**Hand-over note: blood laboratory visit**

Regional blood laboratories need a refrigerated benchtop centrifuge with a swing-out rotor. They spin blood tubes all day and wide bottles now and then. We expect to sell 1,200 a year.

**Load**
- At least 80 tubes a run, 13 x 100 mm, with closures up to 16 mm across. At least 4,000 g at the tube's bottom.
- The same machine takes 750 ml bottles, 96 mm across and 135 mm high, at 2,500 g or more.
- Samples stay at 4 °C at full speed in a 25 °C room.
- Life is 25,000 runs.

**Place**
- Bench space is 900 mm wide and 850 mm deep, with the lid open.
- Staff load from above, some of them seated. The chamber's edge may be at most 450 mm above the bench.
- The benches allow 160 kg.
- Supply is 230 V from a 16 A outlet.

**Use and safety**
- IEC 61010-2-020 applies. A burst rotor stays inside, and the lid cannot open while anything turns.
- Staff must be able to get samples out during a power cut.
- One hand lifts the lid, with no more than 25 N.
- Spray from a broken tube must not reach the room.
- Whatever holds the tubes is autoclaved at 121 °C. The chamber is wiped with 70% ethanol.

**Money and maker**
- Works cost should stay under 4,500 euros.
- The maker is a sheet-metal and machining works that assembles laboratory equipment. It will not pay for an injection mould for any part longer than 350 mm.
- It has no hoist on the line, so one fitter's lift is limited to 30 kg.

# The design

**What 4,000 g asks of the rotor**

Eighty tubes in four buckets means twenty each. The 96 mm bottle sets the bucket's bore at 98.4 mm, and that bore takes 22 tubes on two circles, 88 in all.

The buckets pivot 128 mm from the axis. Swung out, their floor lies at 214 mm and the tube bottoms, on a 28 mm adapter base, at 186 mm. There 4,000 g needs 4,390 rpm. I set 4,600 rpm, which gives 1.118e-5 x 18.6 x 4,600² = 4,400 g.

A loaded bucket weighs about 1.7 kg with its centre near 142 mm. It pulls 1.7 x 0.142 x 482² = 56 kN, or 28 kN on each of two trunnions. The rotor and buckets are so far drawn for this load case, but only the trunnions are worked out. The other one is a burst: a loose bucket alone leaves at 68 m/s with 4 kJ. A full bottle in place of tubes and adapter brings it to about 2.1 kg, and to 0.5 x 2.1 x 68² = 4.9 kJ.

**Where the cooling unit goes**

The compressor is 192 mm high. Only 117 mm lies between base tray and guard, so under the chamber it would lift the loading edge from 387 to at least 462 mm, over the limit. Behind the chamber its 168 mm base would take the depth from 708 to 876 mm, also over.

It therefore stands to the right of the chamber, with condenser and fan behind it. The casing becomes 770 mm wide, which the bench allows. Air enters at the right side and leaves at the back, past motor and converter.

The motor stands under the rotor on three rubber mounts and reaches up into the bowl under a rubber hood. It lifts out through the bowl's 170 mm hole.

**Buckets and rotor under 28 kN**

With the same walls, steel buckets would weigh about 3.2 kg and load each trunnion with 62 kN. I use 7075-T6 aluminium, turned from bar, milled and hard anodised. Open-bottomed pockets drop over the trunnions, so a bucket lifts straight out.

The rotor is 42CrMo4, with eight 28 mm trunnions in one piece with its arms. An 8 mm root fillet keeps their nominal bending stress near 110 MPa. Cut from solid, the rotor would start as a 54 kg block, so it is drop forged, then machined, hardened, ground in its cone and balanced.

It sits on a 1 in 5 cone, and a 6 mm pin carries the torque. Such a cone can stick. The nut is therefore captive: after one free turn its flange meets a circlip and draws the rotor off.

The buckets clear the bowl by 10 mm on their way up, and by 15 mm once they lie level.

**Keeping spray inside**

Each bucket has a screwed PPSU cap. It squeezes a 2 mm silicone cord by 0.4 mm, a fifth. Adapters are polypropylene on an aluminium stem, so the whole set can go into the autoclave.

**A cold bowl without a press tool**

The bowl is 1 mm stainless steel, 482 mm inside, with a 30 mm corner. At 1,200 a year I have it spun; a drawing tool of that size works against the cost aim. Seven turns of 8 mm copper tube are soldered round it and foamed in. A rubber rim seal closes the gap to the deck.

**Catching a burst within 160 kg**

A 5 mm S355 ring, floor and top surround the bowl. Together they weigh 28 kg. At 10 mm they would add another 28 kg and take the machine from 143 to 171 kg. The floor and ring would also weigh 47 kg, too much for one fitter; at 5 mm they weigh 24 kg.

Locks and hinges bolt through the guard top. Four 20 mm tie rods lead their pull into the guard floor, so the thin casing carries none of it. A 3 mm steel plate in the lid covers the mouth, except for a 124 mm hole round the sight glass, and a ring under it hangs to 2 mm above deck level. Fragments could fly out through the hole, so a spun cap of 3 mm steel, open only for the 20 mm glass, is welded over it. It weighs 0.6 kg.

**A lid that one hand lifts and a motor locks**

The lid weighs about 11 kg, steel cap included, with its centre 0.26 m from the hinges. Unaided, it would need 11 x 9.81 x 0.26 / 0.57 = 49 N at the front edge. Two 210 N gas springs on a 49 mm lever give the shut lid at least 20 N·m and leave at most about 14 N; with the lid shut they are compressed and push harder than their rating. At 65 degrees their moment exceeds the lid's, so it stays up.

The seal's lip has to bend 2 mm. A gear motor does this: its crank swings two linked hooks, whose ramps draw the strikers down. At the end the crank stands at dead centre and holds without power. In a power cut, a 4 mm hex key through the front cover turns the motor's shaft.

Lid switch and lock contact lie in series in the converter's safe torque off input. Magnets in the rotor's hub tell the machine that rotor's top speed.

**Covers wider than the mould limit**

The front cover is nearly as wide as the casing and the lid is 536 mm wide, so neither may be injection moulded. Front cover, lid shell and lid liner are thermoformed ABS, drawn with draft and round edges, and their openings are routed. The panel frame, at 302 mm, can be moulded, as can keys, knob, caps and adapters.

Casing and rear wall are punched sheet. Base tray, guard plates and brackets are laser cut. Their outlines can change without a tool.

**Bought units**

Motor, converter, brake resistor, compressor, condenser, fan, gas springs, lock motor and mains inlet are bought.

**Order of assembly**

1. Feet, pillars, mounts and motor go on the base tray, then cooling and electrical units.
2. The welded guard floor and ring are bolted to the pillars.
3. The bowl, already foamed with its coil, drops in. The guard top follows and is bolted from below, then the motor's hood.
4. The casing comes down over everything, and the rim seal closes the mouth.
5. The lock enters from the front, before front wall and front cover.
6. Rotor, buckets and lid follow. The rear wall is last, because the gas springs' lower pins go in from behind.

**Check against the brief**

- Tubes: met, 88. They stand about 17 mm apart, which leaves room for 16 mm closures.
- 4,000 g at the tube's bottom: met, 4,400 g.
- Bottle size: met, 96 mm in a 98.4 mm bore and 135 mm high in 157 mm under the cap.
- Bottles at 2,500 g: missed until buckets and rotor also bear a forgotten speed setting. A full bottle loads the bucket's floor harder than tubes do, so I limit bottles to 3,600 rpm, which gives 3,100 g. The magnets identify the rotor, not its load, so the user must set this speed. If that is forgotten, the load is (4,600/3,600)² = 1.6 times as high, so buckets and rotor must be sized and tested for full bottles at 4,600 rpm, which may add mass.
- 4 °C at full speed: to be tested.
- 25,000 runs: to be tested, once fatigue is worked out for the trunnions' roots, the rotor's arms and the buckets' pockets.
- Bench space: met, 776 mm of 900 over the screw heads and about 736 mm of 850 deep with the lid open.
- Loading edge: met, 387 mm of 450.
- Mass: met as drawn, 143 kg of 160; to be added up again with the stronger buckets and rotor and the key's block.
- Supply: met, 1,950 W; the current is estimated at 11 A of 16.
- Burst containment: to be tested, with full bottles at 4,600 rpm. The other tests of IEC 61010-2-020, electrical ones included, are open too.
- Lid locked while turning: missed. Lock and interlock hold the lid, but the hex key can open it while the rotor coasts. To be tested to the standard once the key has its block.
- Opening in a power cut: by hex key, to be tested with its block. The key also works while the rotor still coasts, so staff must first look through the sight glass. The key must be blocked until the rotor stands still, in a power cut too, and must then come free without mains.
- Lid force: at most about 14 N by estimate, to be tested. Pressing the lid shut onto its seal may take about 60 N.
- Spray: to be tested.
- Autoclave: materials chosen for it; the adapters' shape and the buckets' strength after repeated cycles are to be tested.
- Ethanol: stainless bowl and EPDM seal chosen for it. The lid's ABS liner and PC sight glass get wiped too and may stress-crack; they must be tested, and changed to a resistant plastic if they do. The bowl has no drain, so spills must be wiped out.
- Mould limit: met, longest injection-moulded part 302 mm of 350.
- Fitter's lift: met for the guard, the heaviest piece, 24 kg of 30. How the finished machine leaves the line without a hoist must be settled with the maker.
- Works cost: not costed; parts and hours must be added up against the 4,500 euros before release. Thermoformed covers, the spun bowl, laser-cut plate and bought units serve it.

The model that follows doesn't yet have the key's block, or buckets and rotor sized for bottles at full speed. Each of the two holds up its release.

design.py (build123d, millimetres) builds the pieces and their assembly, and ends with product, the parts list, where each made piece names the folder of its shop programs. Its other words: bodies: what moves as one, the first standing still; joins: how the copies of a body hold; joints: a tree, each at 0 in the pose drawn; stops: copies that meet at the end of a range; loops: pins that close a linkage; followers: pushed along until they touch; order: each copy with the way it comes from, and how far; show: about six seconds of the product at work; along: threaded on before the wire is fixed; tube: a soft hose that may be pinched shut; yearly: how many are made in a year; spec: the ratings, loads, sizes and flows of such a product; turn: leaves its place by turning; harnesses: wires and cables with their ends, holds and runs, cut to length; fills: oil, gas, sand, potting or vacuum in a vessel, not drawn. Part 1 of 3:

FILE: design.py
"""Refrigerated benchtop centrifuge with a four-place swing-out rotor."""
from functools import cache
from math import asin, atan2, cos, degrees, hypot, radians, sin, tan

from build123d import *


X, Y, Z = Vector(1, 0, 0), Vector(0, 1, 0), Vector(0, 0, 1)
CUT = Mode.SUBTRACT

# Casing and base
WIDTH, DEPTH, DECK, FOOT_H, FOOT_D = 770, 590, 367, 17, 64
SKIN, WALL_T, FRAME_T, PLATE_T, SHELL_T = 1.5, 2, 3, 5, 3
CLINCH_HOLE = {4: 5.4, 5: 6.4}
FLOOR, BACK, FRONT_WALL_Y = FOOT_H + PLATE_T, DEPTH - SKIN, -WALL_T
TRAY_RIM, LIP, FRONT_LIP = 27, 22, 30
FEET = [(x, 28) for x in (55, 500, 720)] + [(x, 554) for x in (120, 425, 720)]
TRAY_SCREW_Z = 32
SIDE_SCREWS = [(45 + 175 * i, TRAY_SCREW_Z) for i in range(4)]
VENT_L, VENT_W, VENT_COLUMN, VENT_ROW, VENT_TOP = 60, 4, 67.5, 10.5, 335
SIDE_VENTS = [(y + VENT_COLUMN * i, VENT_TOP - VENT_ROW * j) for y, columns, rows in ((75, 2, 5), (252, 5, 26))
              for i in range(columns) for j in range(rows)]
REAR_VENTS = [(x + VENT_COLUMN * i, top - VENT_ROW * j) for x, top, columns, rows in ((550, VENT_TOP, 3, 20), (60, 207, 7, 15))
              for i in range(columns) for j in range(rows)]  # the low field leads the air past motor, converter and resistor
WALL_SCREWS = [(x, TRAY_SCREW_Z) for x in (140, WIDTH / 2, WIDTH - 140)]
REAR_NUTS = [(x, DECK - 13) for x, _ in WALL_SCREWS] + [(13, 200), (WIDTH - 13, 200)]
FRONT_SCREWS, FRONT_NUTS = ([(x, z) for x, _ in WALL_SCREWS] for z in (36, DECK - 20))
WALL_IN, WALL_Z, WALL_TOP, WALL_CORNER = 16, 28, 356, 30
HAND_HOLES, HAND_HOLE = [(105, 285), (445, 285), (326, 95)], (84, 90)  # at the lock's plugs and the supply board

# Front cover: side outlines as (y, z)
COVER_DRAFT, COVER_GAP, GLUE_LINE, PANEL_TILT = 3, 0.4, 0.15, 42
BROW, NOSE_Y = (-28, 362), -114
NOSE_Z = BROW[1] + (NOSE_Y - BROW[0]) / tan(radians(PANEL_TILT))
APRON = [(40, -5), (-57, 48.5), (-57, 300), (40, 300)]
BAND = [(40, 367.5), (-24, 361), (-97, 276), (-97, 258), (-40, 198), (40, 198)]
CONSOLE = [(40, 369), BROW, (NOSE_Y, NOSE_Z), (NOSE_Y, 246), (-40, 176), (40, 176)]
CONSOLE_W = 456
COVER_BRACKET_X, COVER_BRACKET_Z, COVER_STUD_IN, COVER_STUD_D, COVER_STUD_HEAD, COVER_SHIFT = 4.2, (110, 290), 34, 7, 12, 10
CHIN = degrees(atan2(APRON[1][1] - APRON[0][1], APRON[0][0] - APRON[1][0]))  # slope of the cover's underside
CHIN_Z = APRON[0][1] + APRON[0][0] * tan(radians(CHIN)) + SHELL_T / cos(radians(CHIN))
CHIN_TABS, CHIN_TAB, CHIN_SCREW_OUT = (220, WIDTH - 220), (40, 30), 28

# Control panel, in its own plane
PANEL_X, PANEL_DOWN, PANEL_W, PANEL_H, PANEL_T, FOIL_T = 272, 64, 302, 100, 2.5, 0.25
KEY, WIDE_KEY, KEY_TRAVEL = (21, 14), (25, 16), 0.5
BRIM_Z, BRIM_W, PANEL_GASKET_T = -2.7, 1.3, 1.5  # the brims of keys and knob seat on a gasket behind the frame
KEYS = [(-114 + 33.5 * i, -26) for i in range(6)]
WIDE_KEYS = [(126, 28 - 27 * i) for i in range(3)]
DISPLAY_AT, DISPLAY, KNOB_AT, KNOB_D = (-30, 5.5), (198, 14), (92, 4), 29
BOARD_T, CONTROL_BOARD, BOARD_DEPTH = 1.6, (284, 84), 12
PANEL_WINDOW = (CONTROL_BOARD[0] + 3, CONTROL_BOARD[1] + 3)
BOSSES = [(x, y) for x in (-132, -64, 36, 106) for y in (-37, 37)]

# Chamber
AXIS = Vector(272, 320, 0)
MOUTH_R, SEAL_R, SEAL_TOP, LIP_TOP = 226, 250, 382.5, 387
BOWL_R, BOWL_T, BOWL_FLOOR, BOWL_TOP, BOWL_CORNER, BOWL_HOLE = 241, 1, 165, 371, 30, 170  # the motor lifts out through the hole
DECK_HOLE_R = BOWL_R + BOWL_T + 1.5
COIL_D, COIL_WALL, COIL_PITCH, COIL_TURNS, COIL_Z, COIL_ENDS, COIL_TAIL, PIPE_BEND = 8, 0.8, 17, 7, 198, (80, 342), 28, 20
COIL_R = BOWL_R + BOWL_T + COIL_D / 2 + 0.1
GUARD_R, GUARD_Z, GUARD_TOP, PILLAR_R, PILLAR_D = 265, 144, DECK - SKIN - PLATE_T, 290, 25
TIE_RODS, TIE_ROD_D = [(s * x, y) for x, y in ((172, -232), (150, 248)) for s in (-1, 1)], 20  # beside locks and hinges
GUARD_NOTCH, NOTCH_ANGLE = (10, 12), degrees(asin(COIL_TAIL / (GUARD_R - PLATE_T / 2)))  # for the capillary
PILLAR_H = GUARD_Z - PLATE_T - FLOOR
PROBE_AT, COVER_SCREW_R, SPACER_D, COVER_BRIM_T, COVER_RING_W = (0, -150), 97, 10, 3, 18
COVER_RING_Z = BOWL_FLOOR + 0.8 * COVER_BRIM_T

# Drive
MOUNT_R, MOUNT_H, MOTOR_PLATE_T, MOTOR_D, MOTOR_TOP, MOTOR_BOLT_R, SHAFT_D = 100, 25, 8, 110, 190, 66, 20
MOTOR_Z = FLOOR + MOUNT_H + MOTOR_PLATE_T
CONE_FOOT, CONE_Z, CONE_TOP, CONE_D, TAPER, CONE_BORE = 206, 250, 292, 36, 1 / 5, 42
STUD_D, STUD_PITCH, STUD_TOP, DRIVER_Z, DRIVER_D = 16, 1.5, 314, 238, 6
NUT_Z, NUT_D, NUT_H, NUT_FLANGE, NUT_AF = 296, 40, 27, 5, 24
NUT_RECESS, CIRCLIP_D, CIRCLIP_T, CIRCLIP_Z = 42, 44.5, 1.75, NUT_Z + NUT_FLANGE + STUD_PITCH  # DIN 472 42
SPIGOT_D, SPIGOT_TOP, CODE_R, CODE_ANGLES, MAGNET = 76, 200, 30, (50, 90, 230, 270), (6, 3)

# Rotor; a bucket's heights count from its pivot
ROTOR_TURN, PIVOT_R, PIVOT_Z, PIN_D, PIN_TIP, PIN_ROOT = 24, 128, 286, 28, 53.5, 8
FORK_IN, FORK_OUT, ROTOR_HALF, SWING_R = 76, 110, 152, 82
HUB_D, HUB_Z, WEB_Z, WEB_TOP = 86, 234, PIVOT_Z - 23, PIVOT_Z + 23  # hub
BUCKET_BORE, BUCKET_D, BUCKET_RIM, BUCKET_FLOOR, BUCKET_BASE, FLOOR_CORNER = 98.4, 105, 40, -86, -97, 8
COLLAR, COLLAR_D, COLLAR_TOP, COLLAR_Z, WAIST_Z, RELIEF_R = (136, 120), 138, 28, 4, -28, 2  # oval, thickest at the pockets
POCKET_W, POCKET_FLOOR, POCKET_CORNER = PIN_D + 0.2, PIN_TIP - 0.5, 2
NECK_D, NECK_PITCH, CAP_T, CAP_R, CAP_TOP, O_RING_D, CORD, SQUEEZE = 118, 2, 3, 55, 74, 106, 2, 0.4  # thread and seal
CAP_SEAT = BUCKET_RIM + CORD - SQUEEZE
ADAPTER_D, ADAPTER_T, PAD_H, LAYER_H, TUBE_HOLE, TUBE_D, CUP_H = 97.5, 3, 28, 32, 13.5, 12.6, 4  # for 13 x 100 tubes
TUBE_RINGS, STEM = [(22.2, 8), (39.2, 14)], (6, 20, 124)

# Lid, as shut, about the chamber's middle plane
LID_OPEN, LID_MOST, LID_W, CROWN_W, LID_DRAFT, RIM_Z, LINER_Z = 35, 65, 536, 446, 4, 375, 385
LID_FRONT, TONGUE_FRONT, LID_BACK = 22, 3, 588
LID_PLATE_Z = LINER_Z + SHELL_T + 0.2  # room for the scatter of the formed sheet
LID_PLATE_TOP = LID_PLATE_Z + FRAME_T
LID_RING_R, LID_RING_H = 207, 19
LINER_SCREWS = [(s * 238, y) for s in (-1, 1) for y in (82, 210, 435, 556)] + [(-184, 58), (0, 58), (184, 58), (-105, 556), (105, 556)]
HINGE_X, HINGE_Y, HINGE_Z, HINGE_W, HINGE_T, HINGE_PIN, HINGE_BOLT = 189, 575, 399, 42, 18, 8, 12
NOTCH_W, NOTCH_Y, NOTCH_TOP, GLASS_D, GLASS_L, LID_FOAM_T = HINGE_W + 4, 556, 407, 20, 35, 10
LID_HOLE_D, LID_CAP_H = 124, 36  # the liner's dome rises through the plate's hole into the cap
PILLAR_HOLE, HINGE_HOLE, STUD_HOLE, STEM_HOLE = (26, 20), (20, 16), (15, 11), (11, 9)  # drilled and tapped depths
STRUT_X, STRUT_EYE, STRUT_FOOT, CLEVIS_L, STRUT_BODY = 216, (529, 375), (550, 205), 24, 100
STRUT_SLOT_Y, STRUT_SLOT = 532, (30, 20)
POST_IN, POST_GRIP = PLATE_T + 2.7, PLATE_T + 5.5

# Lock
LOCK_X, LOCK_Y, LOCK_SCREW, STRIKER_W, STRIKER_TIP, STRIKER_BAR = 215, 54, 21, 20, 339, 7
STRIKER_T, STRIKER_SLOT = 4, (7, 26)
HOOK_Z, LOCK_LEG_Y, CRANK_AT, THROW, LINK_ARM, LINK_LEAN = 310, 28, (505, 284), 8, 32, 15
STUD_L, STUD_BODY, JOURNAL_D, JOURNAL_L, CRANK_D, CRANK_L, CRANK_SEAT, SET_SCREW_Z = 20.3, 16, 12, 5.4, 26, 18, 4.97, 7
LOCK_LUG_Y, LOCK_LUG_T, STUD_GROOVE = 74, 8, (10, 1.25)  # groove for DIN 6799 10
STUD_TIP = LOCK_LUG_Y + LOCK_LUG_T + 2 - LOCK_LEG_Y - FRAME_T
CRANK_OFF = (CRANK_AT[0] - AXIS.X - LOCK_X, CRANK_AT[1] - HOOK_Z)
HOOK_SWING = 2 * degrees(asin(THROW / hypot(*CRANK_OFF)))
TAIL_ANGLE = degrees(atan2(CRANK_OFF[1], CRANK_OFF[0])) + HOOK_SWING / 2
GEAR_SCREWS, SWITCH_SCREWS = [(13, 13), (-13, -13)], [(-20.2, 321.5), (2, 331.8)]
PLUNGER_AT, PLUNGER_TRAVEL = Vector(-1.5, 7, STRIKER_TIP + 3), 6  # the shut lid presses it half way

# Cooling unit and electrics
COMPRESSOR_AT, COMPRESSOR_FEET = Vector(655, 125, FLOOR), [(x, y) for x in (-72, 72) for y in (-80, 80)]
CONDENSER_AT, CONDENSER_FEET, FAN_Z = Vector(715, 390, FLOOR), [(-12, -130), (-12, 125)], 180
CONDENSER_SCREWS = [(y, z) for y in (243, 537) for z in (51, 350)]
FAN_SCREWS = [(y, FAN_Z + z) for y in (-100, 100) for z in (-100, 100)]
SUCTION_PORT, DISCHARGE_PORT, SERVICE_PORT, LAGGING_T = Vector(567, 125, 150), Vector(655, 232, 140), Vector(572, 95, 175), 9
WINDING_R, WINDING_PITCH, WINDING_TURNS, WINDING_TOP, RISER_Y, CAPILLARY_Z, CLIP_R = 11, 3, 18.5, 146, 508, 355, 1.3  # 2 m of capillary
DRIER_CLIP_R, CLIP_EAR = WINDING_R + CLIP_R, 7
CONDENSER_IN, CONDENSER_OUT, SOCKET, DRIER_L = Vector(738, 213, 300), Vector(CONDENSER_AT.X - DRIER_CLIP_R, 540, 70), 8, 110
CONVERTER_AT, CONVERTER = Vector(300, 525, FLOOR), (180, 90, 90)
RESISTOR_AT, RESISTOR = Vector(102, 440, FLOOR), (150, 60, 30)
SUPPLY_AT, SUPPLY = Vector(535, 405, FLOOR), (52, 78, 28)
SUPPLY_BOARD_AT, SUPPLY_BOARD = Vector(330, 100, FOOT_H + 12), (170, 110)
BOARD_POSTS = [(x, y) for x in (-79, 0, 79) for y in (-49, 49)]
INLET_AT, INLET, GROMMET_AT, GROMMET_D = Vector(570, DEPTH, 85), (36, 60), (272, 170), 44
FLOOR_TIES = {  # cable tie mounts: place, the way the bundle runs, and half its thickness
    "mains 1": ((445, 175), Y, 4.5), "mains 2": ((445, 290), Y, 4.5), "mains 3": ((445, 410), Y, 4), "mains 4": ((515, 478), X, 4), "fan": ((565, 335), X, 2.5),
    "cooling": ((480, 68), X, 2.5), "bus 1": ((400, 210), Y, 2.5), "bus 2": ((410, 355), Y, 2.5), "sensors": ((272, 170), Y, 2.5), "bond": ((622, 537), Y, 3),
    "motor tie": ((310, 458), X, 3.5)}
WALL_TIES = {"panel": ((268, 110), Z, 3), "lock 1": ((384, 110), Z, 2.5), "lock 2": ((384, 215), Z, 2.5), "lock 3": ((280, 260), X, 1.5), "lock 4": ((162, 290), X, 1.5)}
TIES = {name: (Vector(x, y, FLOOR), Z, *run) for name, ((x, y), *run) in FLOOR_TIES.items()}
TIES |= {name: (Vector(x, FRONT_WALL_Y + WALL_T, z), Y, *run) for name, ((x, z), *run) in WALL_TIES.items()}
LINK_NETS = ["+5V", "GND", "TX", "RX", "ENABLE", "COOL", "PULL", "FREE", "LID_IN", "LOCKED_IN", "TACHO", "CODE", "SWAY", "TEMP"]
DRIVE_NETS = ["GND", "TX", "RX", "RUN", "LOCKED"]
SENSOR_NETS = ["+5V", "TACHO", "CODE", "GND", "SWAY", "GND", "TEMP", "GND"]
LOCK_NETS = ["LOCK_A", "LOCK_B", "LOCKED", "LID", "LID", "+5V"]  # lid switch and lock contact in series feed the converter's safe torque off input
EARTH_STUDS, REAR_STUD, CASING_STUD = [(600, 470), (535, 40), (445, 565), (622, 492)], (630, 95), (WIDTH - 13, 100)
STUD_SEAT, SWAY_AT = 4.02, (0, -100)  # a self-clinching M4 stud takes 4 to 4.08


def polar(r, angle):
    return r * cos(radians(angle)), r * sin(radians(angle))


def ring(r, count, start=0):
    return [polar(r, start + 360 * i / count) for i in range(count)]


def about(centre, spots):
    return [(centre.X + x, centre.Y + y) for x, y in spots]


def ears(size):
    return [(s * (size[0] / 2 + 7), 0) for s in (-1, 1)]


def facing(at, way):
    return Plane(at, z_dir=way).location


PILLARS, MOUNTS, MOTOR_BOLTS, COVER_SCREWS = ring(PILLAR_R, 4, 45), ring(MOUNT_R, 3, 90), ring(MOTOR_BOLT_R, 4, 45), ring(COVER_SCREW_R, 6)
TUBES = [p for r, count in TUBE_RINGS for p in ring(r, count)]
UNIT_SCREWS = about(CONVERTER_AT, ears(CONVERTER)) + about(RESISTOR_AT, ears(RESISTOR)) + about(SUPPLY_AT, ears(SUPPLY))
COVER_FIXINGS = [(x, z) for x in (COVER_BRACKET_X + COVER_STUD_IN, WIDTH - COVER_BRACKET_X - COVER_STUD_IN) for z in COVER_BRACKET_Z]
CHIN_UP = Z.rotate(Axis.X, -CHIN)
CHIN_SCREWS = [Vector(x, 0, CHIN_Z) + X.cross(CHIN_UP) * CHIN_SCREW_OUT for x in CHIN_TABS]
MAGNETS = [polar(CODE_R, angle) for angle in CODE_ANGLES]
PANEL = Pos(PANEL_X, *BROW) * Rot(90 - PANEL_TILT, 0, 0) * Pos(0, -PANEL_DOWN, GLUE_LINE)
COIL_LEAD = degrees(asin(COIL_PITCH / (4 * COIL_R)))
COIL_OUT, COIL_IN = (AXIS + (COIL_R * cos(radians(COIL_LEAD)), s * COIL_TAIL, z) for s, z in zip((-1, 1), COIL_ENDS))
COIL_JOINT = Vector(2 * AXIS.X - COIL_OUT.X, AXIS.Y, COIL_Z + COIL_PITCH * COIL_TURNS / 2)
DRIER_TOP = CONDENSER_OUT + Z * (DRIER_L - SOCKET)
# Pipes: diameter and wall, then their corners
SUCTION_TUBE, DISCHARGE_TUBE, CAPILLARY_TUBE, CAPILLARY_BEND = (10, 0.9), (6, 0.8), (2.5, 0.7), 10
SUCTION = [SUCTION_PORT + X * SOCKET, (534, 125, 150), (534, 125, 44), (COIL_OUT.X, COIL_OUT.Y, 44), COIL_OUT + Z * SOCKET]
DISCHARGE = [DISCHARGE_PORT - Z * SOCKET, DISCHARGE_PORT + Z * 195, *[(port.X, 130, 335) for port in (DISCHARGE_PORT, CONDENSER_IN)],
             CONDENSER_IN + Z * 35, CONDENSER_IN - Z * SOCKET]  # its loop takes the compressor's shaking
DRIER_CLIP = Plane((CONDENSER_AT.X, CONDENSER_OUT.Y, 120), -Y, -X).location
PIPE_CLIPS = [Plane((CONDENSER_AT.X, y, z), ear, -X).location for y, z, ear in ((RISER_Y, 230, Y), (480, CAPILLARY_Z, -Z), (368, CAPILLARY_Z, -Z))]
CLIP_SCREWS = [(clip * Pos(r + CLIP_EAR, 0)).position for clips, r in (([DRIER_CLIP], DRIER_CLIP_R), (PIPE_CLIPS, CLIP_R)) for clip in clips]
FRAME_SCREWS = [Vector(0, y, z) for y, z in FAN_SCREWS] + [p - CONDENSER_AT for p in CLIP_SCREWS]


def outline(*corners):
    """A closed outline; a corner's third number is its radius."""
    with BuildSketch() as shape:
        area = sum(a[0] * b[1] - a[1] * b[0] for a, b in zip(corners, corners[1:] + corners[:1]))
        Polygon(*[c[:2] for c in (corners if area > 0 else corners[::-1])], align=None)
        for x, y, radius in (c for c in corners if len(c) == 3):
            fillet(shape.vertices().sort_by_distance((x, y, 0))[0], radius)
    return shape.sketch


def turned(*corners):
    """A solid of revolution about z from its half section (r, z)."""
    with BuildPart() as body:
        with BuildSketch(Plane.XZ):
            add(outline(*corners))
        revolve(axis=Axis.Z)
    return body.part


def block(xs, ys, zs, mode=Mode.ADD):
    with Locations(tuple(sum(span) / 2 for span in (xs, ys, zs))):
        Box(*(abs(b - a) for a, b in (xs, ys, zs)), mode=mode)


def rods(d, starts, way, length, mode=Mode.ADD):
    with Locations(*[facing(p, way) for p in starts]):
        Cylinder(d / 2, length, align=(Align.CENTER, Align.CENTER, Align.MIN), mode=mode)


def holes(d, starts, way, depth):
    rods(d, starts, way, depth, CUT)


def at_x(x, spots):
    return [(x, y, z) for y, z in spots]


def at_y(y, spots):
    return [(x, y, z) for x, z in spots]


def at_z(z, spots):
    return [(x, y, z) for x, y in spots]


def flange(corner, inward, toward, height, length, t, reach=None, lean=0):
    """A bent edge of inside radius t; corner is the middle of its outer corner line."""
    tip, reach = Vector(polar(height, 90 - lean)), reach or 3 * t
    back = tip + polar(t, -lean)
    with BuildPart() as edge:
        with BuildSketch(Plane(corner, inward, inward.cross(toward))):
            add(outline((reach, 0), (0, 0, 2 * t), (tip.X, tip.Y), (back.X, back.Y), (t * tan(radians(45 + lean / 2)), t, t), (reach, t)))
        extrude(amount=length / 2, both=True)
    return edge.part


def cushion(side, plane, width, draft, radius, inset):
    """A side outline, as wide as width at the plane's origin and drafted along its y, with all edges rounded."""
    half = [(width / 2 - inset - v * tan(radians(draft)), v) for v in (-200, 200)]
    with BuildPart() as body:
        with BuildSketch(Plane.YZ):
            add(side)
            if inset:
                offset(amount=-inset, kind=Kind.INTERSECTION)
        extrude(amount=width, both=True)
        with BuildSketch(plane):
            add(outline(*half, *[(-u, v) for u, v in half[::-1]]))
        extrude(amount=WIDTH, both=True, mode=Mode.INTERSECT)
        ends = body.faces().sort_by(Axis.X)
        corners = [e for e in body.edges().filter_by(Axis.X)
                   if (n := [f.normal_at(e @ 0.5) for f in body.faces() if e in f.edges()])[0].dot(n[1]) < 0.999]
        fillet(corners + ends[0].edges() + ends[-1].edges(), radius - inset)
    return body.part


# ---- Base and casing

def make_base_tray():
    t, left, front = PLATE_T, SKIN, FRONT_WALL_Y + WALL_T
    with BuildPart() as tray:
        block((left + 2 * t, WIDTH - left - 2 * t), (front + 2.1 * t, BACK - 2 * t), (FOOT_H, FLOOR))
        for x, inward in ((left, X), (WIDTH - left, -X)):
            add(flange((x, (front + BACK + t) / 2, FOOT_H), inward, Z, TRAY_RIM, BACK - front - 7 * t, t))
            holes(5, at_x(x, SIDE_SCREWS), inward, t)
        for y, inward, long, spots in ((front, Y, WIDTH - 4, FRONT_SCREWS), (BACK, -Y, WIDTH - 8 * t, WALL_SCREWS)):
            add(flange((WIDTH / 2, y, FOOT_H), inward, Z, TRAY_RIM, long, t, reach=2.1 * t))
            holes(4, at_y(y, spots), inward, t)
        for d, spots in ((11, about(AXIS, PILLARS)), (9, about(AXIS, MOUNTS)), (5, FEET + about(COMPRESSOR_AT, COMPRESSOR_FEET)),
                         (4, UNIT_SCREWS + about(CONDENSER_AT, CONDENSER_FEET)), (STUD_SEAT, EARTH_STUDS), (4.2, about(SUPPLY_BOARD_AT, BOARD_POSTS))):
            holes(d, at_z(FOOT_H, spots), Z, t)
    return tray.part


def make_foot():
    return turned((8, 0), (FOOT_D / 2 - 1, 0, 8), (FOOT_D / 2, FOOT_H), (2.8, FOOT_H), (2.8, 9), (7.5, 9))


def make_casing():
    t, middle = SKIN, BACK / 2
    with BuildPart() as casing:
        for x, inward in ((0, X), (WIDTH, -X)):
            add(flange((x, middle, DECK), inward, -Z, DECK - FOOT_H, BACK - 4 * t, t, reach=WIDTH / 2))
            add(flange((x, BACK, 195), -Y, inward, LIP, 290, t))
            holes(5.5, at_x(x, SIDE_SCREWS), inward, t)
        for y, inward, deep in ((0, Y, FRONT_LIP), (BACK, -Y, LIP)):
            add(flange((WIDTH / 2, y, DECK), inward, -Z, deep, WIDTH - 12, t))
        with BuildSketch(Plane.XY.offset(DECK)):
            add(deck_openings())
        extrude(amount=-t, mode=CUT)
        with BuildSketch(Plane.YZ.offset(WIDTH)), Locations(SIDE_VENTS):
            SlotOverall(VENT_L, VENT_W)
        extrude(amount=-t, mode=CUT)
        holes(5.5, at_x(WIDTH, CONDENSER_SCREWS), -X, t)
        holes(CLINCH_HOLE[4], at_y(BACK, REAR_NUTS) + at_y(t, FRONT_NUTS), -Y, t)
        holes(STUD_SEAT, at_y(BACK, [CASING_STUD]), -Y, t)
    return casing.part


def make_front_wall():  # the cover hangs in its keyholes and is screwed to its tabs from below
    left = [(WALL_IN, WALL_TOP), (WALL_IN, WALL_Z + WALL_CORNER), (WALL_IN + WALL_CORNER, WALL_Z)]
    with BuildPart() as wall:
        with BuildSketch(Plane.XZ):
            add(outline(*left, *[(WIDTH - x, z) for x, z in left[::-1]]))
            with Locations(HAND_HOLES):
                RectangleRounded(*HAND_HOLE, 12, mode=CUT)
            with Locations(COVER_FIXINGS), Locations((COVER_SHIFT / 2, 0)):
                SlotCenterToCenter(COVER_SHIFT, COVER_STUD_D + 0.4, mode=CUT)
                with Locations((COVER_SHIFT / 2, 0)):
                    Circle(COVER_STUD_HEAD / 2 + 0.5, mode=CUT)
        extrude(amount=WALL_T)
        for x in CHIN_TABS:
            add(flange((x, 0, CHIN_Z), Z, -Y, *CHIN_TAB, WALL_T, reach=12, lean=CHIN))
        holes(CLINCH_HOLE[4], CHIN_SCREWS, CHIN_UP, WALL_T)
        for d, spots in ((4.5, FRONT_SCREWS + FRONT_NUTS), (GROMMET_D, [GROMMET_AT]), (10, [CRANK_AT])):
            holes(d, at_y(0, spots), -Y, WALL_T)
    return wall.part


def make_rear_wall():
    with BuildPart() as wall:
        block((0, WIDTH), (-SKIN, 0), (FOOT_H, DECK - 2))
        with BuildSketch(Plane.XZ):
            with Locations(REAR_VENTS):
                SlotOverall(VENT_L, VENT_W)
            with Locations((INLET_AT.X, INLET_AT.Z)):
                Rectangle(*INLET)
        extrude(amount=SKIN, mode=CUT)
        holes(4.5, at_y(0, WALL_SCREWS + REAR_NUTS), -Y, SKIN)
        holes(STUD_SEAT, at_y(0, [REAR_STUD]), -Y, SKIN)
    return wall.part


# ---- Front cover and control panel

@cache
def cover_form(inset):
    plan = Plane((0, 0, 0), X, -Z)
    with BuildPart() as form:
        with Locations((WIDTH / 2, 0)):
            add(cushion(outline(*APRON), plan, WIDTH - 2, COVER_DRAFT, 26, inset))
            add(cushion(outline(*BAND), plan, WIDTH - 2, COVER_DRAFT, 9, inset))
        with Locations((AXIS.X, 0)):
            add(cushion(outline(*CONSOLE), plan, CONSOLE_W, COVER_DRAFT, 11, inset))
    return form.part


def make_front_cover():
    with BuildPart() as cover:
        add(cover_form(0))
        add(cover_form(SHELL_T), mode=CUT)
        split(bisect_by=Plane.XZ.offset(COVER_GAP))
        with BuildSketch(Plane(PANEL)):
            RectangleRounded(*PANEL_WINDOW, 3.5)
        extrude(amount=2 * SHELL_T, both=True, mode=CUT)
        holes(8, at_y(0, [CRANK_AT]), -Y, -NOSE_Y)  # way in for the emergency release key
        holes(4.5, [p + CHIN_UP for p in CHIN_SCREWS], -CHIN_UP, 2 * SHELL_T)
    return cover.part


def make_cover_bracket():
    with BuildPart() as bracket:
        add(flange((0, 0, 0), X, -Y, 26, 50, WALL_T, reach=COVER_STUD_IN + 10, lean=COVER_DRAFT))
        holes(CLINCH_HOLE[4], [(COVER_STUD_IN, 0, 0)], -Y, WALL_T)
    return bracket.part


def panel_openings(key_play=0.6, knob_play=1):
    with BuildSketch() as openings:
        for spots, (w, h) in ((KEYS, KEY), (WIDE_KEYS, WIDE_KEY)):
            with Locations(spots):
                add(oval(w + key_play, h + key_play))
        with Locations(DISPLAY_AT):
            RectangleRounded(*DISPLAY, 1)
        with Locations(KNOB_AT):
            Circle((KNOB_D + knob_play) / 2)
    return openings.sketch


def oval(w, h):
    """Four arcs: two flanks and two ends."""
    end = 0.38 * h
    flank = ((w / 2 - end) ** 2 + h * h / 4 - end * end) / (h - 2 * end)
    with BuildSketch() as shape:
        with Locations((0, h / 2 - flank)):
            Circle(flank)
        with Locations((0, flank - h / 2)):
            Circle(flank, mode=Mode.INTERSECT)
        fillet(shape.vertices(), end)
    return shape.sketch


def make_panel_frame():
    with BuildPart() as frame:
        with BuildSketch():
            RectangleRounded(PANEL_W, PANEL_H, 2)
        extrude(amount=PANEL_T + 0.5, taper=2)
        with BuildSketch(Plane.XY.offset(PANEL_T)):
            RectangleRounded(PANEL_W - 6, PANEL_H - 6, 1)
        extrude(amount=1, mode=CUT)
        extrude(panel_openings(), PANEL_T, mode=CUT)
        with Locations(BOSSES):
            add(turned((1.05, 0), (3.1, 0), (2.9, -BOARD_DEPTH), (1.2, -BOARD_DEPTH)))
    return frame.part


def make_panel_foil():
    with BuildPart() as foil:
        with BuildSketch():
            RectangleRounded(PANEL_W - 6.6, PANEL_H - 6.6, 1)
            add(panel_openings(), mode=CUT)
        extrude(amount=FOIL_T)
    return foil.part


def make_panel_gasket():  # cellular rubber; it closes the gaps round keys, knob and display
    with BuildPart() as gasket:
        with BuildSketch():
            RectangleRounded(*(across - 1 for across in PANEL_WINDOW), 3.5)
            add(panel_openings(0, 0), mode=CUT)
            with Locations(BOSSES):
                Circle(3.1, mode=CUT)
        extrude(amount=PANEL_GASKET_T)
    return gasket.part


def make_key(size=KEY):
    with BuildPart() as key:
        with BuildSketch(Plane.XY.offset(BRIM_Z)):
            add(oval(*(across + 2 * BRIM_W for across in size)))
        extrude(amount=-PANEL_GASKET_T - BRIM_Z)
        for wall, mode in ((0, Mode.ADD), (1.5, CUT)):
            for z, draft in ((BRIM_Z, 0), (4 - wall, 0.2)):
                with BuildSketch(Plane.XY.offset(z)):
                    add(oval(*(across - 2 * wall - draft for across in size)))
            loft(mode=mode)
        fillet(key.edges().group_by(Axis.Z)[-1], 0.8)
        add(turned((1.965, -4), (3, -4), (3.1, 2.5), (1.5, 2.5), (1.5, -1), (1.965, -1)))  # socket for the switch's stem
    return key.part


def make_wide_key():
    return make_key(WIDE_KEY)


def make_knob():
    r = KNOB_D / 2
    with BuildPart() as knob:
        add(turned((r + BRIM_W, BRIM_Z), (r + BRIM_W, -PANEL_GASKET_T), (r, -PANEL_GASKET_T), (r - 1, 17.5, 3), (0, 18.5), (0, 16.5), (r - 3, 15.5, 1), (r - 2, BRIM_Z)))
        add(turned((0, 4.5), (4.1, 4.5), (4.3, 17), (0, 17)))
        with BuildSketch(Plane.XY.offset(3.5)):  # seat for a 6 mm shaft with a flat
            Circle(3.08)
            with Locations((0, 3)):
                Rectangle(6, 3, mode=CUT)
        extrude(amount=12.6, taper=0.5, mode=CUT)
    return knob.part


def board(size, spots):
    with BuildPart() as laminate:
        with BuildSketch():
            RectangleRounded(*size, 3)
        extrude(amount=BOARD_T)
        holes(3.2, at_z(0, spots), Z, BOARD_T)
    return laminate.part


def make_control_board():  # with two holes for the encoder's lugs
    return board(CONTROL_BOARD, BOSSES + about(Vector(KNOB_AT), [(0, -5.6), (0, 5.6)]))


def make_supply_board():
    return board(SUPPLY_BOARD, BOARD_POSTS)


# ---- Chamber and cooling

def tapped_bar(across, length, *ends):
    with BuildPart() as bar:
        rods(across, [(0, 0, 0)], Z, length)
        for end, way in zip(ends, (Z, -Z)):
            for d, depth in zip((8.5, 10), PILLAR_HOLE):
                holes(d, [Z * end], way, depth)
    return bar.part


def make_pillar():
    return tapped_bar(PILLAR_D, PILLAR_H, 0, PILLAR_H)


def make_tie_rod():  # holds the guard's top down on its ring
    return tapped_bar(TIE_ROD_D, GUARD_TOP - GUARD_Z, 0)


def make_guard_floor():
    r = GUARD_R + 1
    with BuildPart() as floor:
        with BuildSketch():
            add(outline((-r, -r, 150), (r, -r, 150), (r, r, 100), (-r, r, 100)))
            Circle(BOWL_HOLE / 2, mode=CUT)
        extrude(amount=PLATE_T)
        for d, spots in ((11, PILLARS + TIE_RODS), (4, COVER_SCREWS), (9, [PROBE_AT]), (16, [(COIL_R, -COIL_TAIL)])):
            holes(d, at_z(0, spots), Z, PLATE_T)
    return floor.part


def make_guard_ring():  # rolled and butt welded
    high, (wide, deep) = GUARD_TOP - GUARD_Z, GUARD_NOTCH
    with BuildPart() as guard:
        add(washer(2 * (GUARD_R - PLATE_T), 2 * GUARD_R, high))
        with Locations(Z * high), PolarLocations(GUARD_R, 1, NOTCH_ANGLE):
            Box(4 * PLATE_T, wide, 2 * deep, mode=CUT)
    return guard.part


def deck_openings():
    """The chamber's mouth and the holes for locks, gas springs and hinges."""
    with BuildSketch() as openings:
        with Locations(AXIS):
            Circle(DECK_HOLE_R)
        for s in (-1, 1):
            with Locations((AXIS.X + s * LOCK_X, LOCK_Y)):
                Rectangle(*STRIKER_SLOT)
                with GridLocations(2 * LOCK_SCREW, 0, 2, 1):
                    Circle(5.5 / 2)
            with Locations((AXIS.X + s * STRUT_X, STRUT_SLOT_Y)):
                SlotOverall(*STRUT_SLOT, rotation=90)
            with Locations((AXIS.X + s * HINGE_X, HINGE_Y)), GridLocations(2 * HINGE_BOLT, 0, 2, 1):
                Circle(6.6 / 2)
    return openings.sketch


def make_guard_top():  # roofs the ring, bears the deck, and carries locks and hinges
    half = GUARD_R - 1
    left, right, front, back = AXIS.X - half, AXIS.X + half, LOCK_LEG_Y - 4, AXIS.Y + half
    with BuildPart() as top:
        with BuildSketch():
            add(outline((left, front, 15), (right, front, 15), (right, back, 15), (left, back, 15)))
            add(deck_openings(), mode=CUT)
        extrude(amount=PLATE_T)
    return top.part


def taped_bowl():
    """The outside of the bowl with its coil under aluminium tape, and the two pipes that leave it."""
    r, tape, low, high = BOWL_R + BOWL_T, COIL_R + COIL_D / 2 + 0.1, COIL_Z - 5, COIL_Z + COIL_PITCH * COIL_TURNS + 5
    with BuildPart() as form:
        add(turned((0, BOWL_FLOOR - BOWL_T), (r, BOWL_FLOOR - BOWL_T, BOWL_CORNER + BOWL_T), (r, BOWL_TOP), (0, BOWL_TOP)))
        rods(2 * tape, [Z * low], Z, high - low)
        block((r - 15, tape), (-COIL_TAIL - 5, -10), (low - 17, low + 1))
        block((r - 15, tape + 3), (10, COIL_TAIL + 5), (high - 1, CAPILLARY_Z + 2))
        rods(COIL_D, [(COIL_OUT.X - AXIS.X, -COIL_TAIL, GUARD_Z - 10)], Z, COIL_Z - GUARD_Z - 10)
        rods(CAPILLARY_TUBE[0], [(tape, COIL_TAIL, CAPILLARY_Z)], X, 20)
    return form.part


def make_insulation():  # closed-cell polyurethane, foamed onto bowl and coil in a fixture
    r, floor = GUARD_R - PLATE_T - 0.3, BOWL_FLOOR - BOWL_T
    with BuildPart() as foam:
        add(turned((BOWL_HOLE / 2 + 0.5, GUARD_Z), (r - 6, GUARD_Z), (r - 2.2, GUARD_Z + 4), (r, CAPILLARY_Z), (r - 0.2, GUARD_TOP), (BOWL_HOLE / 2, GUARD_TOP), (BOWL_HOLE / 2, floor)))
        add(taped_bowl(), mode=CUT)
        for d, spots in ((SPACER_D, COVER_SCREWS), (6, [PROBE_AT])):
            holes(d, at_z(GUARD_Z, spots), Z, floor - GUARD_Z)
    return foam.part


def make_bowl():
    r, top = BOWL_R, BOWL_TOP - BOWL_FLOOR
    with BuildPart() as bowl:
        add(turned((BOWL_HOLE / 2, 0), (r, 0, BOWL_CORNER), (r, top), (r + BOWL_T, top), (r + BOWL_T, -BOWL_T, BOWL_CORNER + BOWL_T), (BOWL_HOLE / 2, -BOWL_T)))
        holes(4.5, at_z(0, COVER_SCREWS), -Z, BOWL_T)
        holes(6.2, at_z(0, [PROBE_AT]), -Z, BOWL_T)
    return bowl.part


def tube(path, d, wall):
    with BuildPart() as piece:
        with BuildSketch(Plane(path @ 0, z_dir=path % 0)):
            Circle(d / 2)
            Circle(d / 2 - wall, mode=CUT)
        sweep(path=path)
    return piece.part


def pipe_path(corners, radius=PIPE_BEND):
    with BuildLine() as path:
        FilletPolyline(*corners, radius=radius)
    return path.wire()


def winding(centre, r, pitch, turns, before, after, bend):
    """A tube wound in rising half turns from x = r toward +y, between two runs of corners."""
    reach = r * cos(asin(pitch / (4 * r)))
    ends = [centre + (reach * (-1) ** i, 0, pitch * i / 2) for i in range(round(2 * turns) + 1)]
    with BuildLine() as path:
        FilletPolyline(*before(ends[0]), ends[0], radius=bend)
        for i, pair in enumerate(zip(ends, ends[1:])):
            TangentArc(*pair, tangent=Y * (-1) ** i)
        FilletPolyline(ends[-1], *after(ends[-1]), radius=bend)
    return path.wire()


def coil_path(upper):
    edges = winding(Z * COIL_Z, COIL_R, COIL_PITCH, COIL_TURNS, lambda p: [COIL_OUT - AXIS, p - Y * COIL_TAIL],
                    lambda p: [p + Y * COIL_TAIL, COIL_IN - AXIS], 2 * COIL_D).order_edges()
    return Wire(edges[len(edges) // 2:] if upper else edges[:len(edges) // 2])


def capillary_path():  # down round the drier, up the condenser's frame and across to the coil
    before = lambda p: [DRIER_TOP - Z * SOCKET, DRIER_TOP + Z * 18, (p.X, p.Y - 24, DRIER_TOP.Z + 18), p - Y * 24]
    after = lambda p: [(p.X, RISER_Y, p.Z), *at_z(CAPILLARY_Z, [(p.X, RISER_Y), (p.X, COIL_IN.Y), (COIL_IN.X, COIL_IN.Y)]), COIL_IN - Z * 10]
    return winding(Vector(DRIER_TOP.X, DRIER_TOP.Y, WINDING_TOP), -WINDING_R, -WINDING_PITCH, WINDING_TURNS, before, after, CAPILLARY_BEND)


def make_evaporator(upper=False):  # in two lengths, brazed over a nipple
    return tube(coil_path(upper), COIL_D, COIL_WALL)


def make_upper_evaporator():
    return make_evaporator(upper=True)


def make_suction_pipe():
    return tube(pipe_path(SUCTION), *SUCTION_TUBE)


def make_discharge_pipe():
    return tube(pipe_path(DISCHARGE), *DISCHARGE_TUBE)


def make_capillary():
    return tube(capillary_path(), *CAPILLARY_TUBE)


def make_rim_seal():
    """Its skirt presses inside the bowl; the lid bends its thin lip."""
    groove, roof = BOWL_R + BOWL_T + 1.5, BOWL_TOP + 1
    return turned((MOUTH_R + 6, 351), (MOUTH_R + 4.5, SEAL_TOP - 2, 2), (MOUTH_R - 0.7, LIP_TOP - 0.8), (MOUTH_R, LIP_TOP), (MOUTH_R + 4.5, SEAL_TOP, 2),
                  (MOUTH_R + 11, SEAL_TOP, 5), (groove + 2.5, 375, 6), (SEAL_R - 0.5, DECK + 3, 2), (SEAL_R, DECK), (groove, DECK), (groove - 0.2, roof),
                  (BOWL_R + 0.9, roof), (BOWL_R + 0.7, 354), (BOWL_R - 1, 351))


def make_cover_ring():  # squeezes the motor cover's brim by a fifth
    with BuildPart() as clamp:
        add(washer(2 * COVER_SCREW_R - COVER_RING_W, 2 * COVER_SCREW_R + COVER_RING_W, WALL_T))
        holes(4.5, at_z(0, COVER_SCREWS), Z, WALL_T)
    return clamp.part


def make_motor_cover():  # a rubber hood from the bowl's floor to the swaying motor's spigot
    r, foot, brim, neck = MOTOR_D / 2 + 7, BOWL_HOLE / 2, COVER_SCREW_R + COVER_RING_W / 2, SPIGOT_D / 2 - 0.5
    roof, top = MOTOR_TOP + 3 - BOWL_FLOOR, SPIGOT_TOP - BOWL_FLOOR
    with BuildPart() as cover:
        add(turned((brim, 0), (brim, COVER_BRIM_T), (foot, COVER_BRIM_T, 3), (r + 1, roof + 2, 7), (neck + 2.5, roof + 3, 1.5), (neck + 2.5, top), (neck, top),
                   (neck, roof + 1, 1), (r, roof, 5), (foot, 0, 3)))
        holes(4, at_z(0, COVER_SCREWS), Z, COVER_BRIM_T)  # they seal on the screws
    return cover.part


# ---- Drive and rotor

def make_motor_plate():
    with BuildPart() as plate:
        add(washer(60, 2 * MOUNT_R + 36, MOTOR_PLATE_T))
        for d, spots in ((9, MOUNTS), (6, MOTOR_BOLTS), (4, about(Vector(SWAY_AT), ears((24,))))):
            holes(d, at_z(0, spots), Z, MOTOR_PLATE_T)
    return plate.part


def cone_r(z):
    return (CONE_D - (z - CONE_Z) * TAPER) / 2


def make_drive_cone():  # shrunk onto the motor's shaft, down to its end
    r, seat = STUD_D / 2, CONE_FOOT + CONE_BORE
    with BuildPart() as cone:
        add(turned((SHAFT_D / 2, CONE_FOOT + 1), (SHAFT_D / 2 + 0.5, CONE_FOOT), (CONE_D / 2, CONE_FOOT), (CONE_D / 2, CONE_Z), (cone_r(CONE_TOP), CONE_TOP), (r - 1.2, CONE_TOP),
                   (r - 1.2, CONE_TOP + 3), (r, CONE_TOP + 3), (r, STUD_TOP - 1), (r - 1, STUD_TOP), (0, STUD_TOP), (0, seat), (SHAFT_D / 2, seat)))
        holes(DRIVER_D, [(-CONE_D, 0, DRIVER_Z)], X, 2 * CONE_D)
    return cone.part


def make_rotor_nut():  # captive: after one free turn its flange meets the circlip and draws the rotor off the cone
    with BuildPart() as nut:
        rods(NUT_D, [(0, 0, 0)], Z, NUT_FLANGE)
        with BuildSketch():
            RegularPolygon(NUT_AF / 2, 6, major_radius=False)
        extrude(amount=NUT_H)
        holes(STUD_D, [(0, 0, 0)], Z, NUT_H)
    return nut.part


def rotor_plan():
    """Four forked arms round the rooms that the capped buckets sweep."""
    with BuildSketch() as room:
        Circle(SWING_R)
        Rectangle(SWING_R, 2 * SWING_R, align=(Align.MIN, Align.CENTER))
        Rectangle(2 * SWING_R + 2, 2 * FORK_IN, mode=Mode.INTERSECT)
        fillet(room.vertices().filter_by(lambda v: v.X < -1 and abs(v.Y) > 1), 25)
    with BuildSketch() as plan:
        Rectangle(2 * ROTOR_HALF, 2 * ROTOR_HALF)
        with PolarLocations(PIVOT_R, 4):
            add(room.sketch, mode=CUT)
        with GridLocations(2 * FORK_OUT + 200, 2 * FORK_OUT + 200, 2, 2):
            RectangleRounded(200, 200, 36, mode=CUT)
        fillet(plan.vertices().sort_by_distance((0, 0, 0))[-8:], 5)
    return plan.sketch


TRUNNIONS = [Plane(way * PIN_TIP + Z.cross(way) * s * PIVOT_R + Z * PIVOT_Z, Z.cross(way) * s, way).location for way in (X, Y, -X, -Y) for s in (-1, 1)]
NUT_ROOM = [(NUT_RECESS / 2, NUT_Z), (NUT_RECESS / 2, CIRCLIP_Z - 0.1), (CIRCLIP_D / 2, CIRCLIP_Z - 0.1), (CIRCLIP_D / 2, CIRCLIP_Z + CIRCLIP_T),
            (NUT_RECESS / 2, CIRCLIP_Z + CIRCLIP_T), (NUT_RECESS / 2, WEB_TOP), (0, WEB_TOP)]


def make_rotor():
    r, long = PIN_D / 2, FORK_IN - PIN_TIP
    with BuildPart() as rotor:
        with BuildSketch(Plane.XY.offset(WEB_Z)):
            add(rotor_plan())
        extrude(amount=WEB_TOP - WEB_Z)
        with Locations(TRUNNIONS):  # in one piece with the arms
            add(turned((0, 0), (r, 0, POCKET_CORNER), (r, long, PIN_ROOT), (r + PIN_ROOT + 0.5, long), (r + PIN_ROOT + 0.5, long + 1), (0, long + 1)))
        rods(HUB_D, [Z * HUB_Z], Z, WEB_Z - HUB_Z)
        add(turned((0, HUB_Z), (cone_r(HUB_Z), HUB_Z), (cone_r(NUT_Z), NUT_Z), *NUT_ROOM), mode=CUT)
        block((-HUB_D, HUB_D), (-DRIVER_D / 2 - 0.1, DRIVER_D / 2 + 0.1), (HUB_Z, DRIVER_Z + 4), CUT)  # groove for the driver
        holes(MAGNET[0] + 0.1, at_z(HUB_Z, MAGNETS), Z, MAGNET[1])  # their spacing tells the machine this rotor's top speed
    return rotor.part


BUCKET_NECK = [(NECK_D / 2 - 1.2, BUCKET_RIM), (NECK_D / 2, BUCKET_RIM - 1.2), (NECK_D / 2, COLLAR_TOP + 2 * RELIEF_R),
               (NECK_D / 2 - 1.5, COLLAR_TOP + 3.25, RELIEF_R), (NECK_D / 2 - 1.5, COLLAR_TOP, RELIEF_R), (COLLAR_D / 2, COLLAR_TOP)]
BUCKET_BODY = [(0, BUCKET_BASE), (15, BUCKET_BASE), (BUCKET_D / 2, BUCKET_BASE + 5, 12), (BUCKET_D / 2, WAIST_Z), (COLLAR_D / 2, COLLAR_Z)]
BUCKET_INSIDE = [(BUCKET_BORE / 2 + 0.8, BUCKET_RIM), (BUCKET_BORE / 2, BUCKET_RIM - 0.8), (BUCKET_BORE / 2, BUCKET_FLOOR, FLOOR_CORNER), (0, BUCKET_FLOOR)]


def make_bucket():
    with BuildPart() as bucket:
        add(turned(*BUCKET_BODY, *BUCKET_NECK[::-1], *BUCKET_INSIDE))
        with BuildSketch():
            SlotOverall(*COLLAR, rotation=90)
        extrude(amount=100, both=True, mode=Mode.INTERSECT)
        with BuildPart(mode=Mode.PRIVATE) as pocket:  # open below, it hangs on a trunnion
            with BuildSketch(Plane.XZ.offset(POCKET_FLOOR)), Locations((0, PIN_D / 2 - 40)):
                SlotOverall(80, POCKET_W, rotation=90)
            extrude(amount=20)
            fillet(pocket.edges().group_by(Axis.Y)[-1], POCKET_CORNER)
        with PolarLocations(0, 2):
            add(pocket.part, mode=CUT)
    return bucket.part


def make_bucket_cap():
    r, skirt, low, land, t = CAP_R, NECK_D / 2, COLLAR_TOP + 2, BUCKET_RIM + 0.2, CAP_T
    inner, outer = O_RING_D / 2 + 0.04, O_RING_D / 2 + 1.35 * CORD  # the O-ring's groove
    return turned((skirt, low), (skirt + t + 0.4, low), (skirt + t, CAP_SEAT + t, 2.5), (r, CAP_SEAT + t, 1), (r - 1, CAP_TOP - 8, 20), (12, CAP_TOP, 100), (0, CAP_TOP),
                  (0, CAP_TOP - t), (11.7, CAP_TOP - t, 100 - t), (r - 1 - t, CAP_TOP - 7.5 - t, 20 - t), (r - t - 0.3, land),
                  (inner, land), (inner, CAP_SEAT), (outer, CAP_SEAT), (outer, land), (skirt - 0.6, land), (skirt, land - 0.6))


def make_adapter_base():  # a round cup for each tube, with a rib under it
    r, under, cup = ADAPTER_D / 2, PAD_H - ADAPTER_T, TUBE_D / 2 + 0.1
    with BuildPart() as base:
        add(turned((0, PAD_H), (r - 0.2, PAD_H), (r, FLOOR_CORNER), (r - 2.2, FLOOR_CORNER), (r - 2.5, under - 0.6), (r - 3.1, under), (0, under)))
        for rib in (7, TUBE_RINGS[0][0], TUBE_RINGS[1][0]):
            add(turned((rib - 0.9, 0), (rib + 0.9, 0), (rib + 1.2, under), (rib - 1.2, under)))
        with Locations(at_z(PAD_H, TUBES)):
            Cone(cup + 0.6, cup + 0.4, CUP_H, align=(Align.CENTER, Align.CENTER, Align.MIN))
            add(turned((0, 0), (cup, 0, cup - 0.5), (cup, 2 * cup), (0, 2 * cup)), mode=CUT)
        with BuildSketch(Plane.XY.offset(PAD_H)):  # socket for the stem
            RectangleRounded(STEM[0] + 3.2, STEM[1] + 3.2, 2)
            Rectangle(STEM[0] + 0.1, STEM[1] + 0.1, mode=CUT)
        extrude(amount=2.5)
        holes(3.4, [Z * under], Z, ADAPTER_T)
    return base.part


def make_adapter_stem():  # keeps the layers' holes over the cups, and lifts the stack out
    with BuildPart() as stem:
        Box(*STEM, align=(Align.CENTER, Align.CENTER, Align.MIN))
        for d, depth in zip((2.5, 3), STEM_HOLE):
            holes(d, [Z * 0], Z, depth)
    return stem.part


def make_adapter_layer():
    r = ADAPTER_D / 2
    with BuildPart() as layer:
        add(turned((0, LAYER_H), (r - 0.4, LAYER_H), (r, 0), (r - 1.8, 0), (r - 2.2, LAYER_H - ADAPTER_T - 0.4), (r - 2.6, LAYER_H - ADAPTER_T), (0, LAYER_H - ADAPTER_T)))
        for rib in (13.4, (TUBE_RINGS[0][0] + TUBE_RINGS[1][0]) / 2):  # ribs between the tubes carry the plate at speed
            add(turned((rib - 0.7, 0), (rib + 0.7, 0), (rib + 1, LAYER_H - ADAPTER_T), (rib - 1, LAYER_H - ADAPTER_T)))
        with Locations(at_z(LAYER_H, TUBES)):
            CounterSinkHole(TUBE_HOLE / 2, TUBE_HOLE / 2 + 0.6, ADAPTER_T, 90)
        Box(STEM[0] + 0.2, STEM[1] + 0.2, 3 * LAYER_H, mode=CUT)
    return layer.part


# ---- Lid

def lid_side(front, brow, crest, back):
    """Side outline: a steep front, one long arc, and the drafted back."""
    low, lean = RIM_Z - 40, tan(radians(LID_DRAFT))
    nose, tail = (front + (brow - RIM_Z) * 0.4, brow), (LID_BACK - (back - RIM_Z) * lean, back)
    with BuildSketch() as side:
        with BuildLine():
            Polyline(nose, (front - 40 * 0.4, low), (LID_BACK + 40 * lean, low), tail)
            ThreePointArc(tail, (420, crest), nose)
        make_face()
        fillet(side.vertices().sort_by_distance((*nose, 0))[0], 45)
    return side.sketch


@cache
def lid_form(inset):
    front = Plane.XZ.shift_origin((0, 0, RIM_Z))
    with BuildPart() as form:
        add(cushion(lid_side(LID_FRONT, 404, 450, 446), front, LID_W, LID_DRAFT, 12, inset))
        add(cushion(lid_side(TONGUE_FRONT, 416, 456, 451), front, CROWN_W, LID_DRAFT, 12, inset))
    return form.part


def make_lid_shell():
    with BuildPart() as shell:
        add(lid_form(0))
        add(lid_form(SHELL_T), mode=CUT)
        split(bisect_by=Plane.XY.offset(RIM_Z))
        with BuildSketch(Plane.XZ.offset(-DEPTH)), Locations((-HINGE_X, RIM_Z), (HINGE_X, RIM_Z)):
            RectangleRounded(NOTCH_W + 8, 2 * (NOTCH_TOP - RIM_Z), 3.5)
        extrude(amount=12, mode=CUT)
        holes(GLASS_D + 0.2, [(0, AXIS.Y, RIM_Z)], Z, 100)
    return shell.part


def liner_plan(inset=SHELL_T + 1.2):
    w, tongue = LID_W / 2 - inset, CROWN_W / 2 - inset
    half = [(tongue - 4, TONGUE_FRONT + inset + 2, 8), (tongue + 1, LID_FRONT + inset + 2, 6), (w, LID_FRONT + inset + 2, 10), (w, LID_BACK - inset, 10)]
    return half + [(-x, y, r) for x, y, r in half[::-1]]


def liner_form(t):
    """All that lies under the liner's lower face (t = 0) or its upper face (t = its wall)."""
    with BuildPart() as form:
        block((-LID_W / 2 - 10, LID_W / 2 + 10), (-10, DEPTH + 10), (RIM_Z - 25, RIM_Z + t))
        with BuildSketch(Plane.XY.offset(RIM_Z + t)):
            add(outline(*liner_plan(11)))
            if t:
                offset(amount=0.7 * t)
        extrude(amount=LINER_Z - RIM_Z, taper=20)
        fillet(form.edges().group_by(Axis.Z)[-1], 3 + t)
        with Locations((0, AXIS.Y)):
            holes(460, [Z * (RIM_Z - 20)], Z, 50)
            add(turned((0, RIM_Z - 20), (230, RIM_Z - 20), (230, LINER_Z + t), (221 - 0.7 * t, LINER_Z + t, 4 + t), (214 - 0.7 * t, 365 + t, 8 - t),
                       (180 + 0.2 * t, 365 + t, 8 - t), (166 + 0.3 * t, 371 + t, 20 + t), (54 + 0.6 * t, 384 + t, 8 - t), (28 + 0.5 * t, 420 + t, 5 + t), (0, 420 + t)))
    return form.part


def tab_slots(play):
    """Where the strikers and the gas springs' lugs pass through the lid."""
    with BuildSketch() as slots:
        with Locations((-LOCK_X, LOCK_Y), (LOCK_X, LOCK_Y)):
            Rectangle(STRIKER_T + play, STRIKER_W + play)
        with Locations((-STRUT_X, STRUT_EYE[0]), (STRUT_X, STRUT_EYE[0])):
            Rectangle(PLATE_T + play, 14 + play)
    return slots.sketch

def liner_trim():
    with BuildSketch() as trim:
        add(outline(*liner_plan()))
        with Locations((-HINGE_X, NOTCH_Y + 30), (HINGE_X, NOTCH_Y + 30)):
            RectangleRounded(NOTCH_W, 60, 4, mode=CUT)
        with BuildSketch(mode=CUT) as slots:
            add(tab_slots(3))
            fillet(slots.vertices(), 2.5)
    return trim.sketch


def make_lid_liner():
    with BuildPart() as liner:
        add(liner_form(SHELL_T))
        add(liner_form(0), mode=CUT)
        extrude(liner_trim(), 500, mode=Mode.INTERSECT)
        holes(4.5, at_z(LINER_Z, LINER_SCREWS), Z, SHELL_T)
        holes(GLASS_D + 0.2, [(0, AXIS.Y, RIM_Z)], Z, 100)
    return liner.part


def make_lid_plate():  # guards the top against a burst
    t, half = FRAME_T, LID_W / 2 - SHELL_T - (LID_PLATE_Z - RIM_Z) * tan(radians(LID_DRAFT)) - 0.15
    with BuildPart() as plate:
        block((2.5 * t - half, half - 2.5 * t), (37, 580), (LID_PLATE_Z, LID_PLATE_TOP))
        for s in (-1, 1):
            add(flange((s * half, 335, LID_PLATE_Z), X * -s, Z, 22, 410, t, lean=LID_DRAFT))
            block((s * HINGE_X - HINGE_W / 2 - 0.5, s * HINGE_X + HINGE_W / 2 + 0.5), (NOTCH_Y, DEPTH), (RIM_Z, HINGE_Z), CUT)
        extrude(tab_slots(0.3), 500, mode=CUT)
        holes(LID_HOLE_D, [(0, AXIS.Y, LID_PLATE_Z)], Z, t)
        holes(CLINCH_HOLE[4], at_z(LID_PLATE_Z, LINER_SCREWS), Z, t)
    return plate.part


def make_lid_ring():  # hangs in the liner's raised ring and screens the gap over the deck
    return washer(2 * (LID_RING_R - FRAME_T), 2 * LID_RING_R, LID_RING_H)


def make_lid_cap():  # spun; closes the plate's hole against fragments, except for the sight glass
    r, t, high, bore = LID_HOLE_D / 2, FRAME_T, LID_CAP_H, GLASS_D / 2 + 0.5
    return turned((r, 0), (r, high - t, t), (bore, high - t), (bore, high), (r + t, high, 2 * t), (r + t, 0))


def make_lid_foam():  # leaves room for the cap and its weld
    return washer(LID_HOLE_D + 12, 2 * MOUTH_R, LID_FOAM_T)


def make_sight_glass():
    with BuildPart() as glass:
        rods(GLASS_D, [(0, 0, 0)], Z, GLASS_L)
    return glass.part
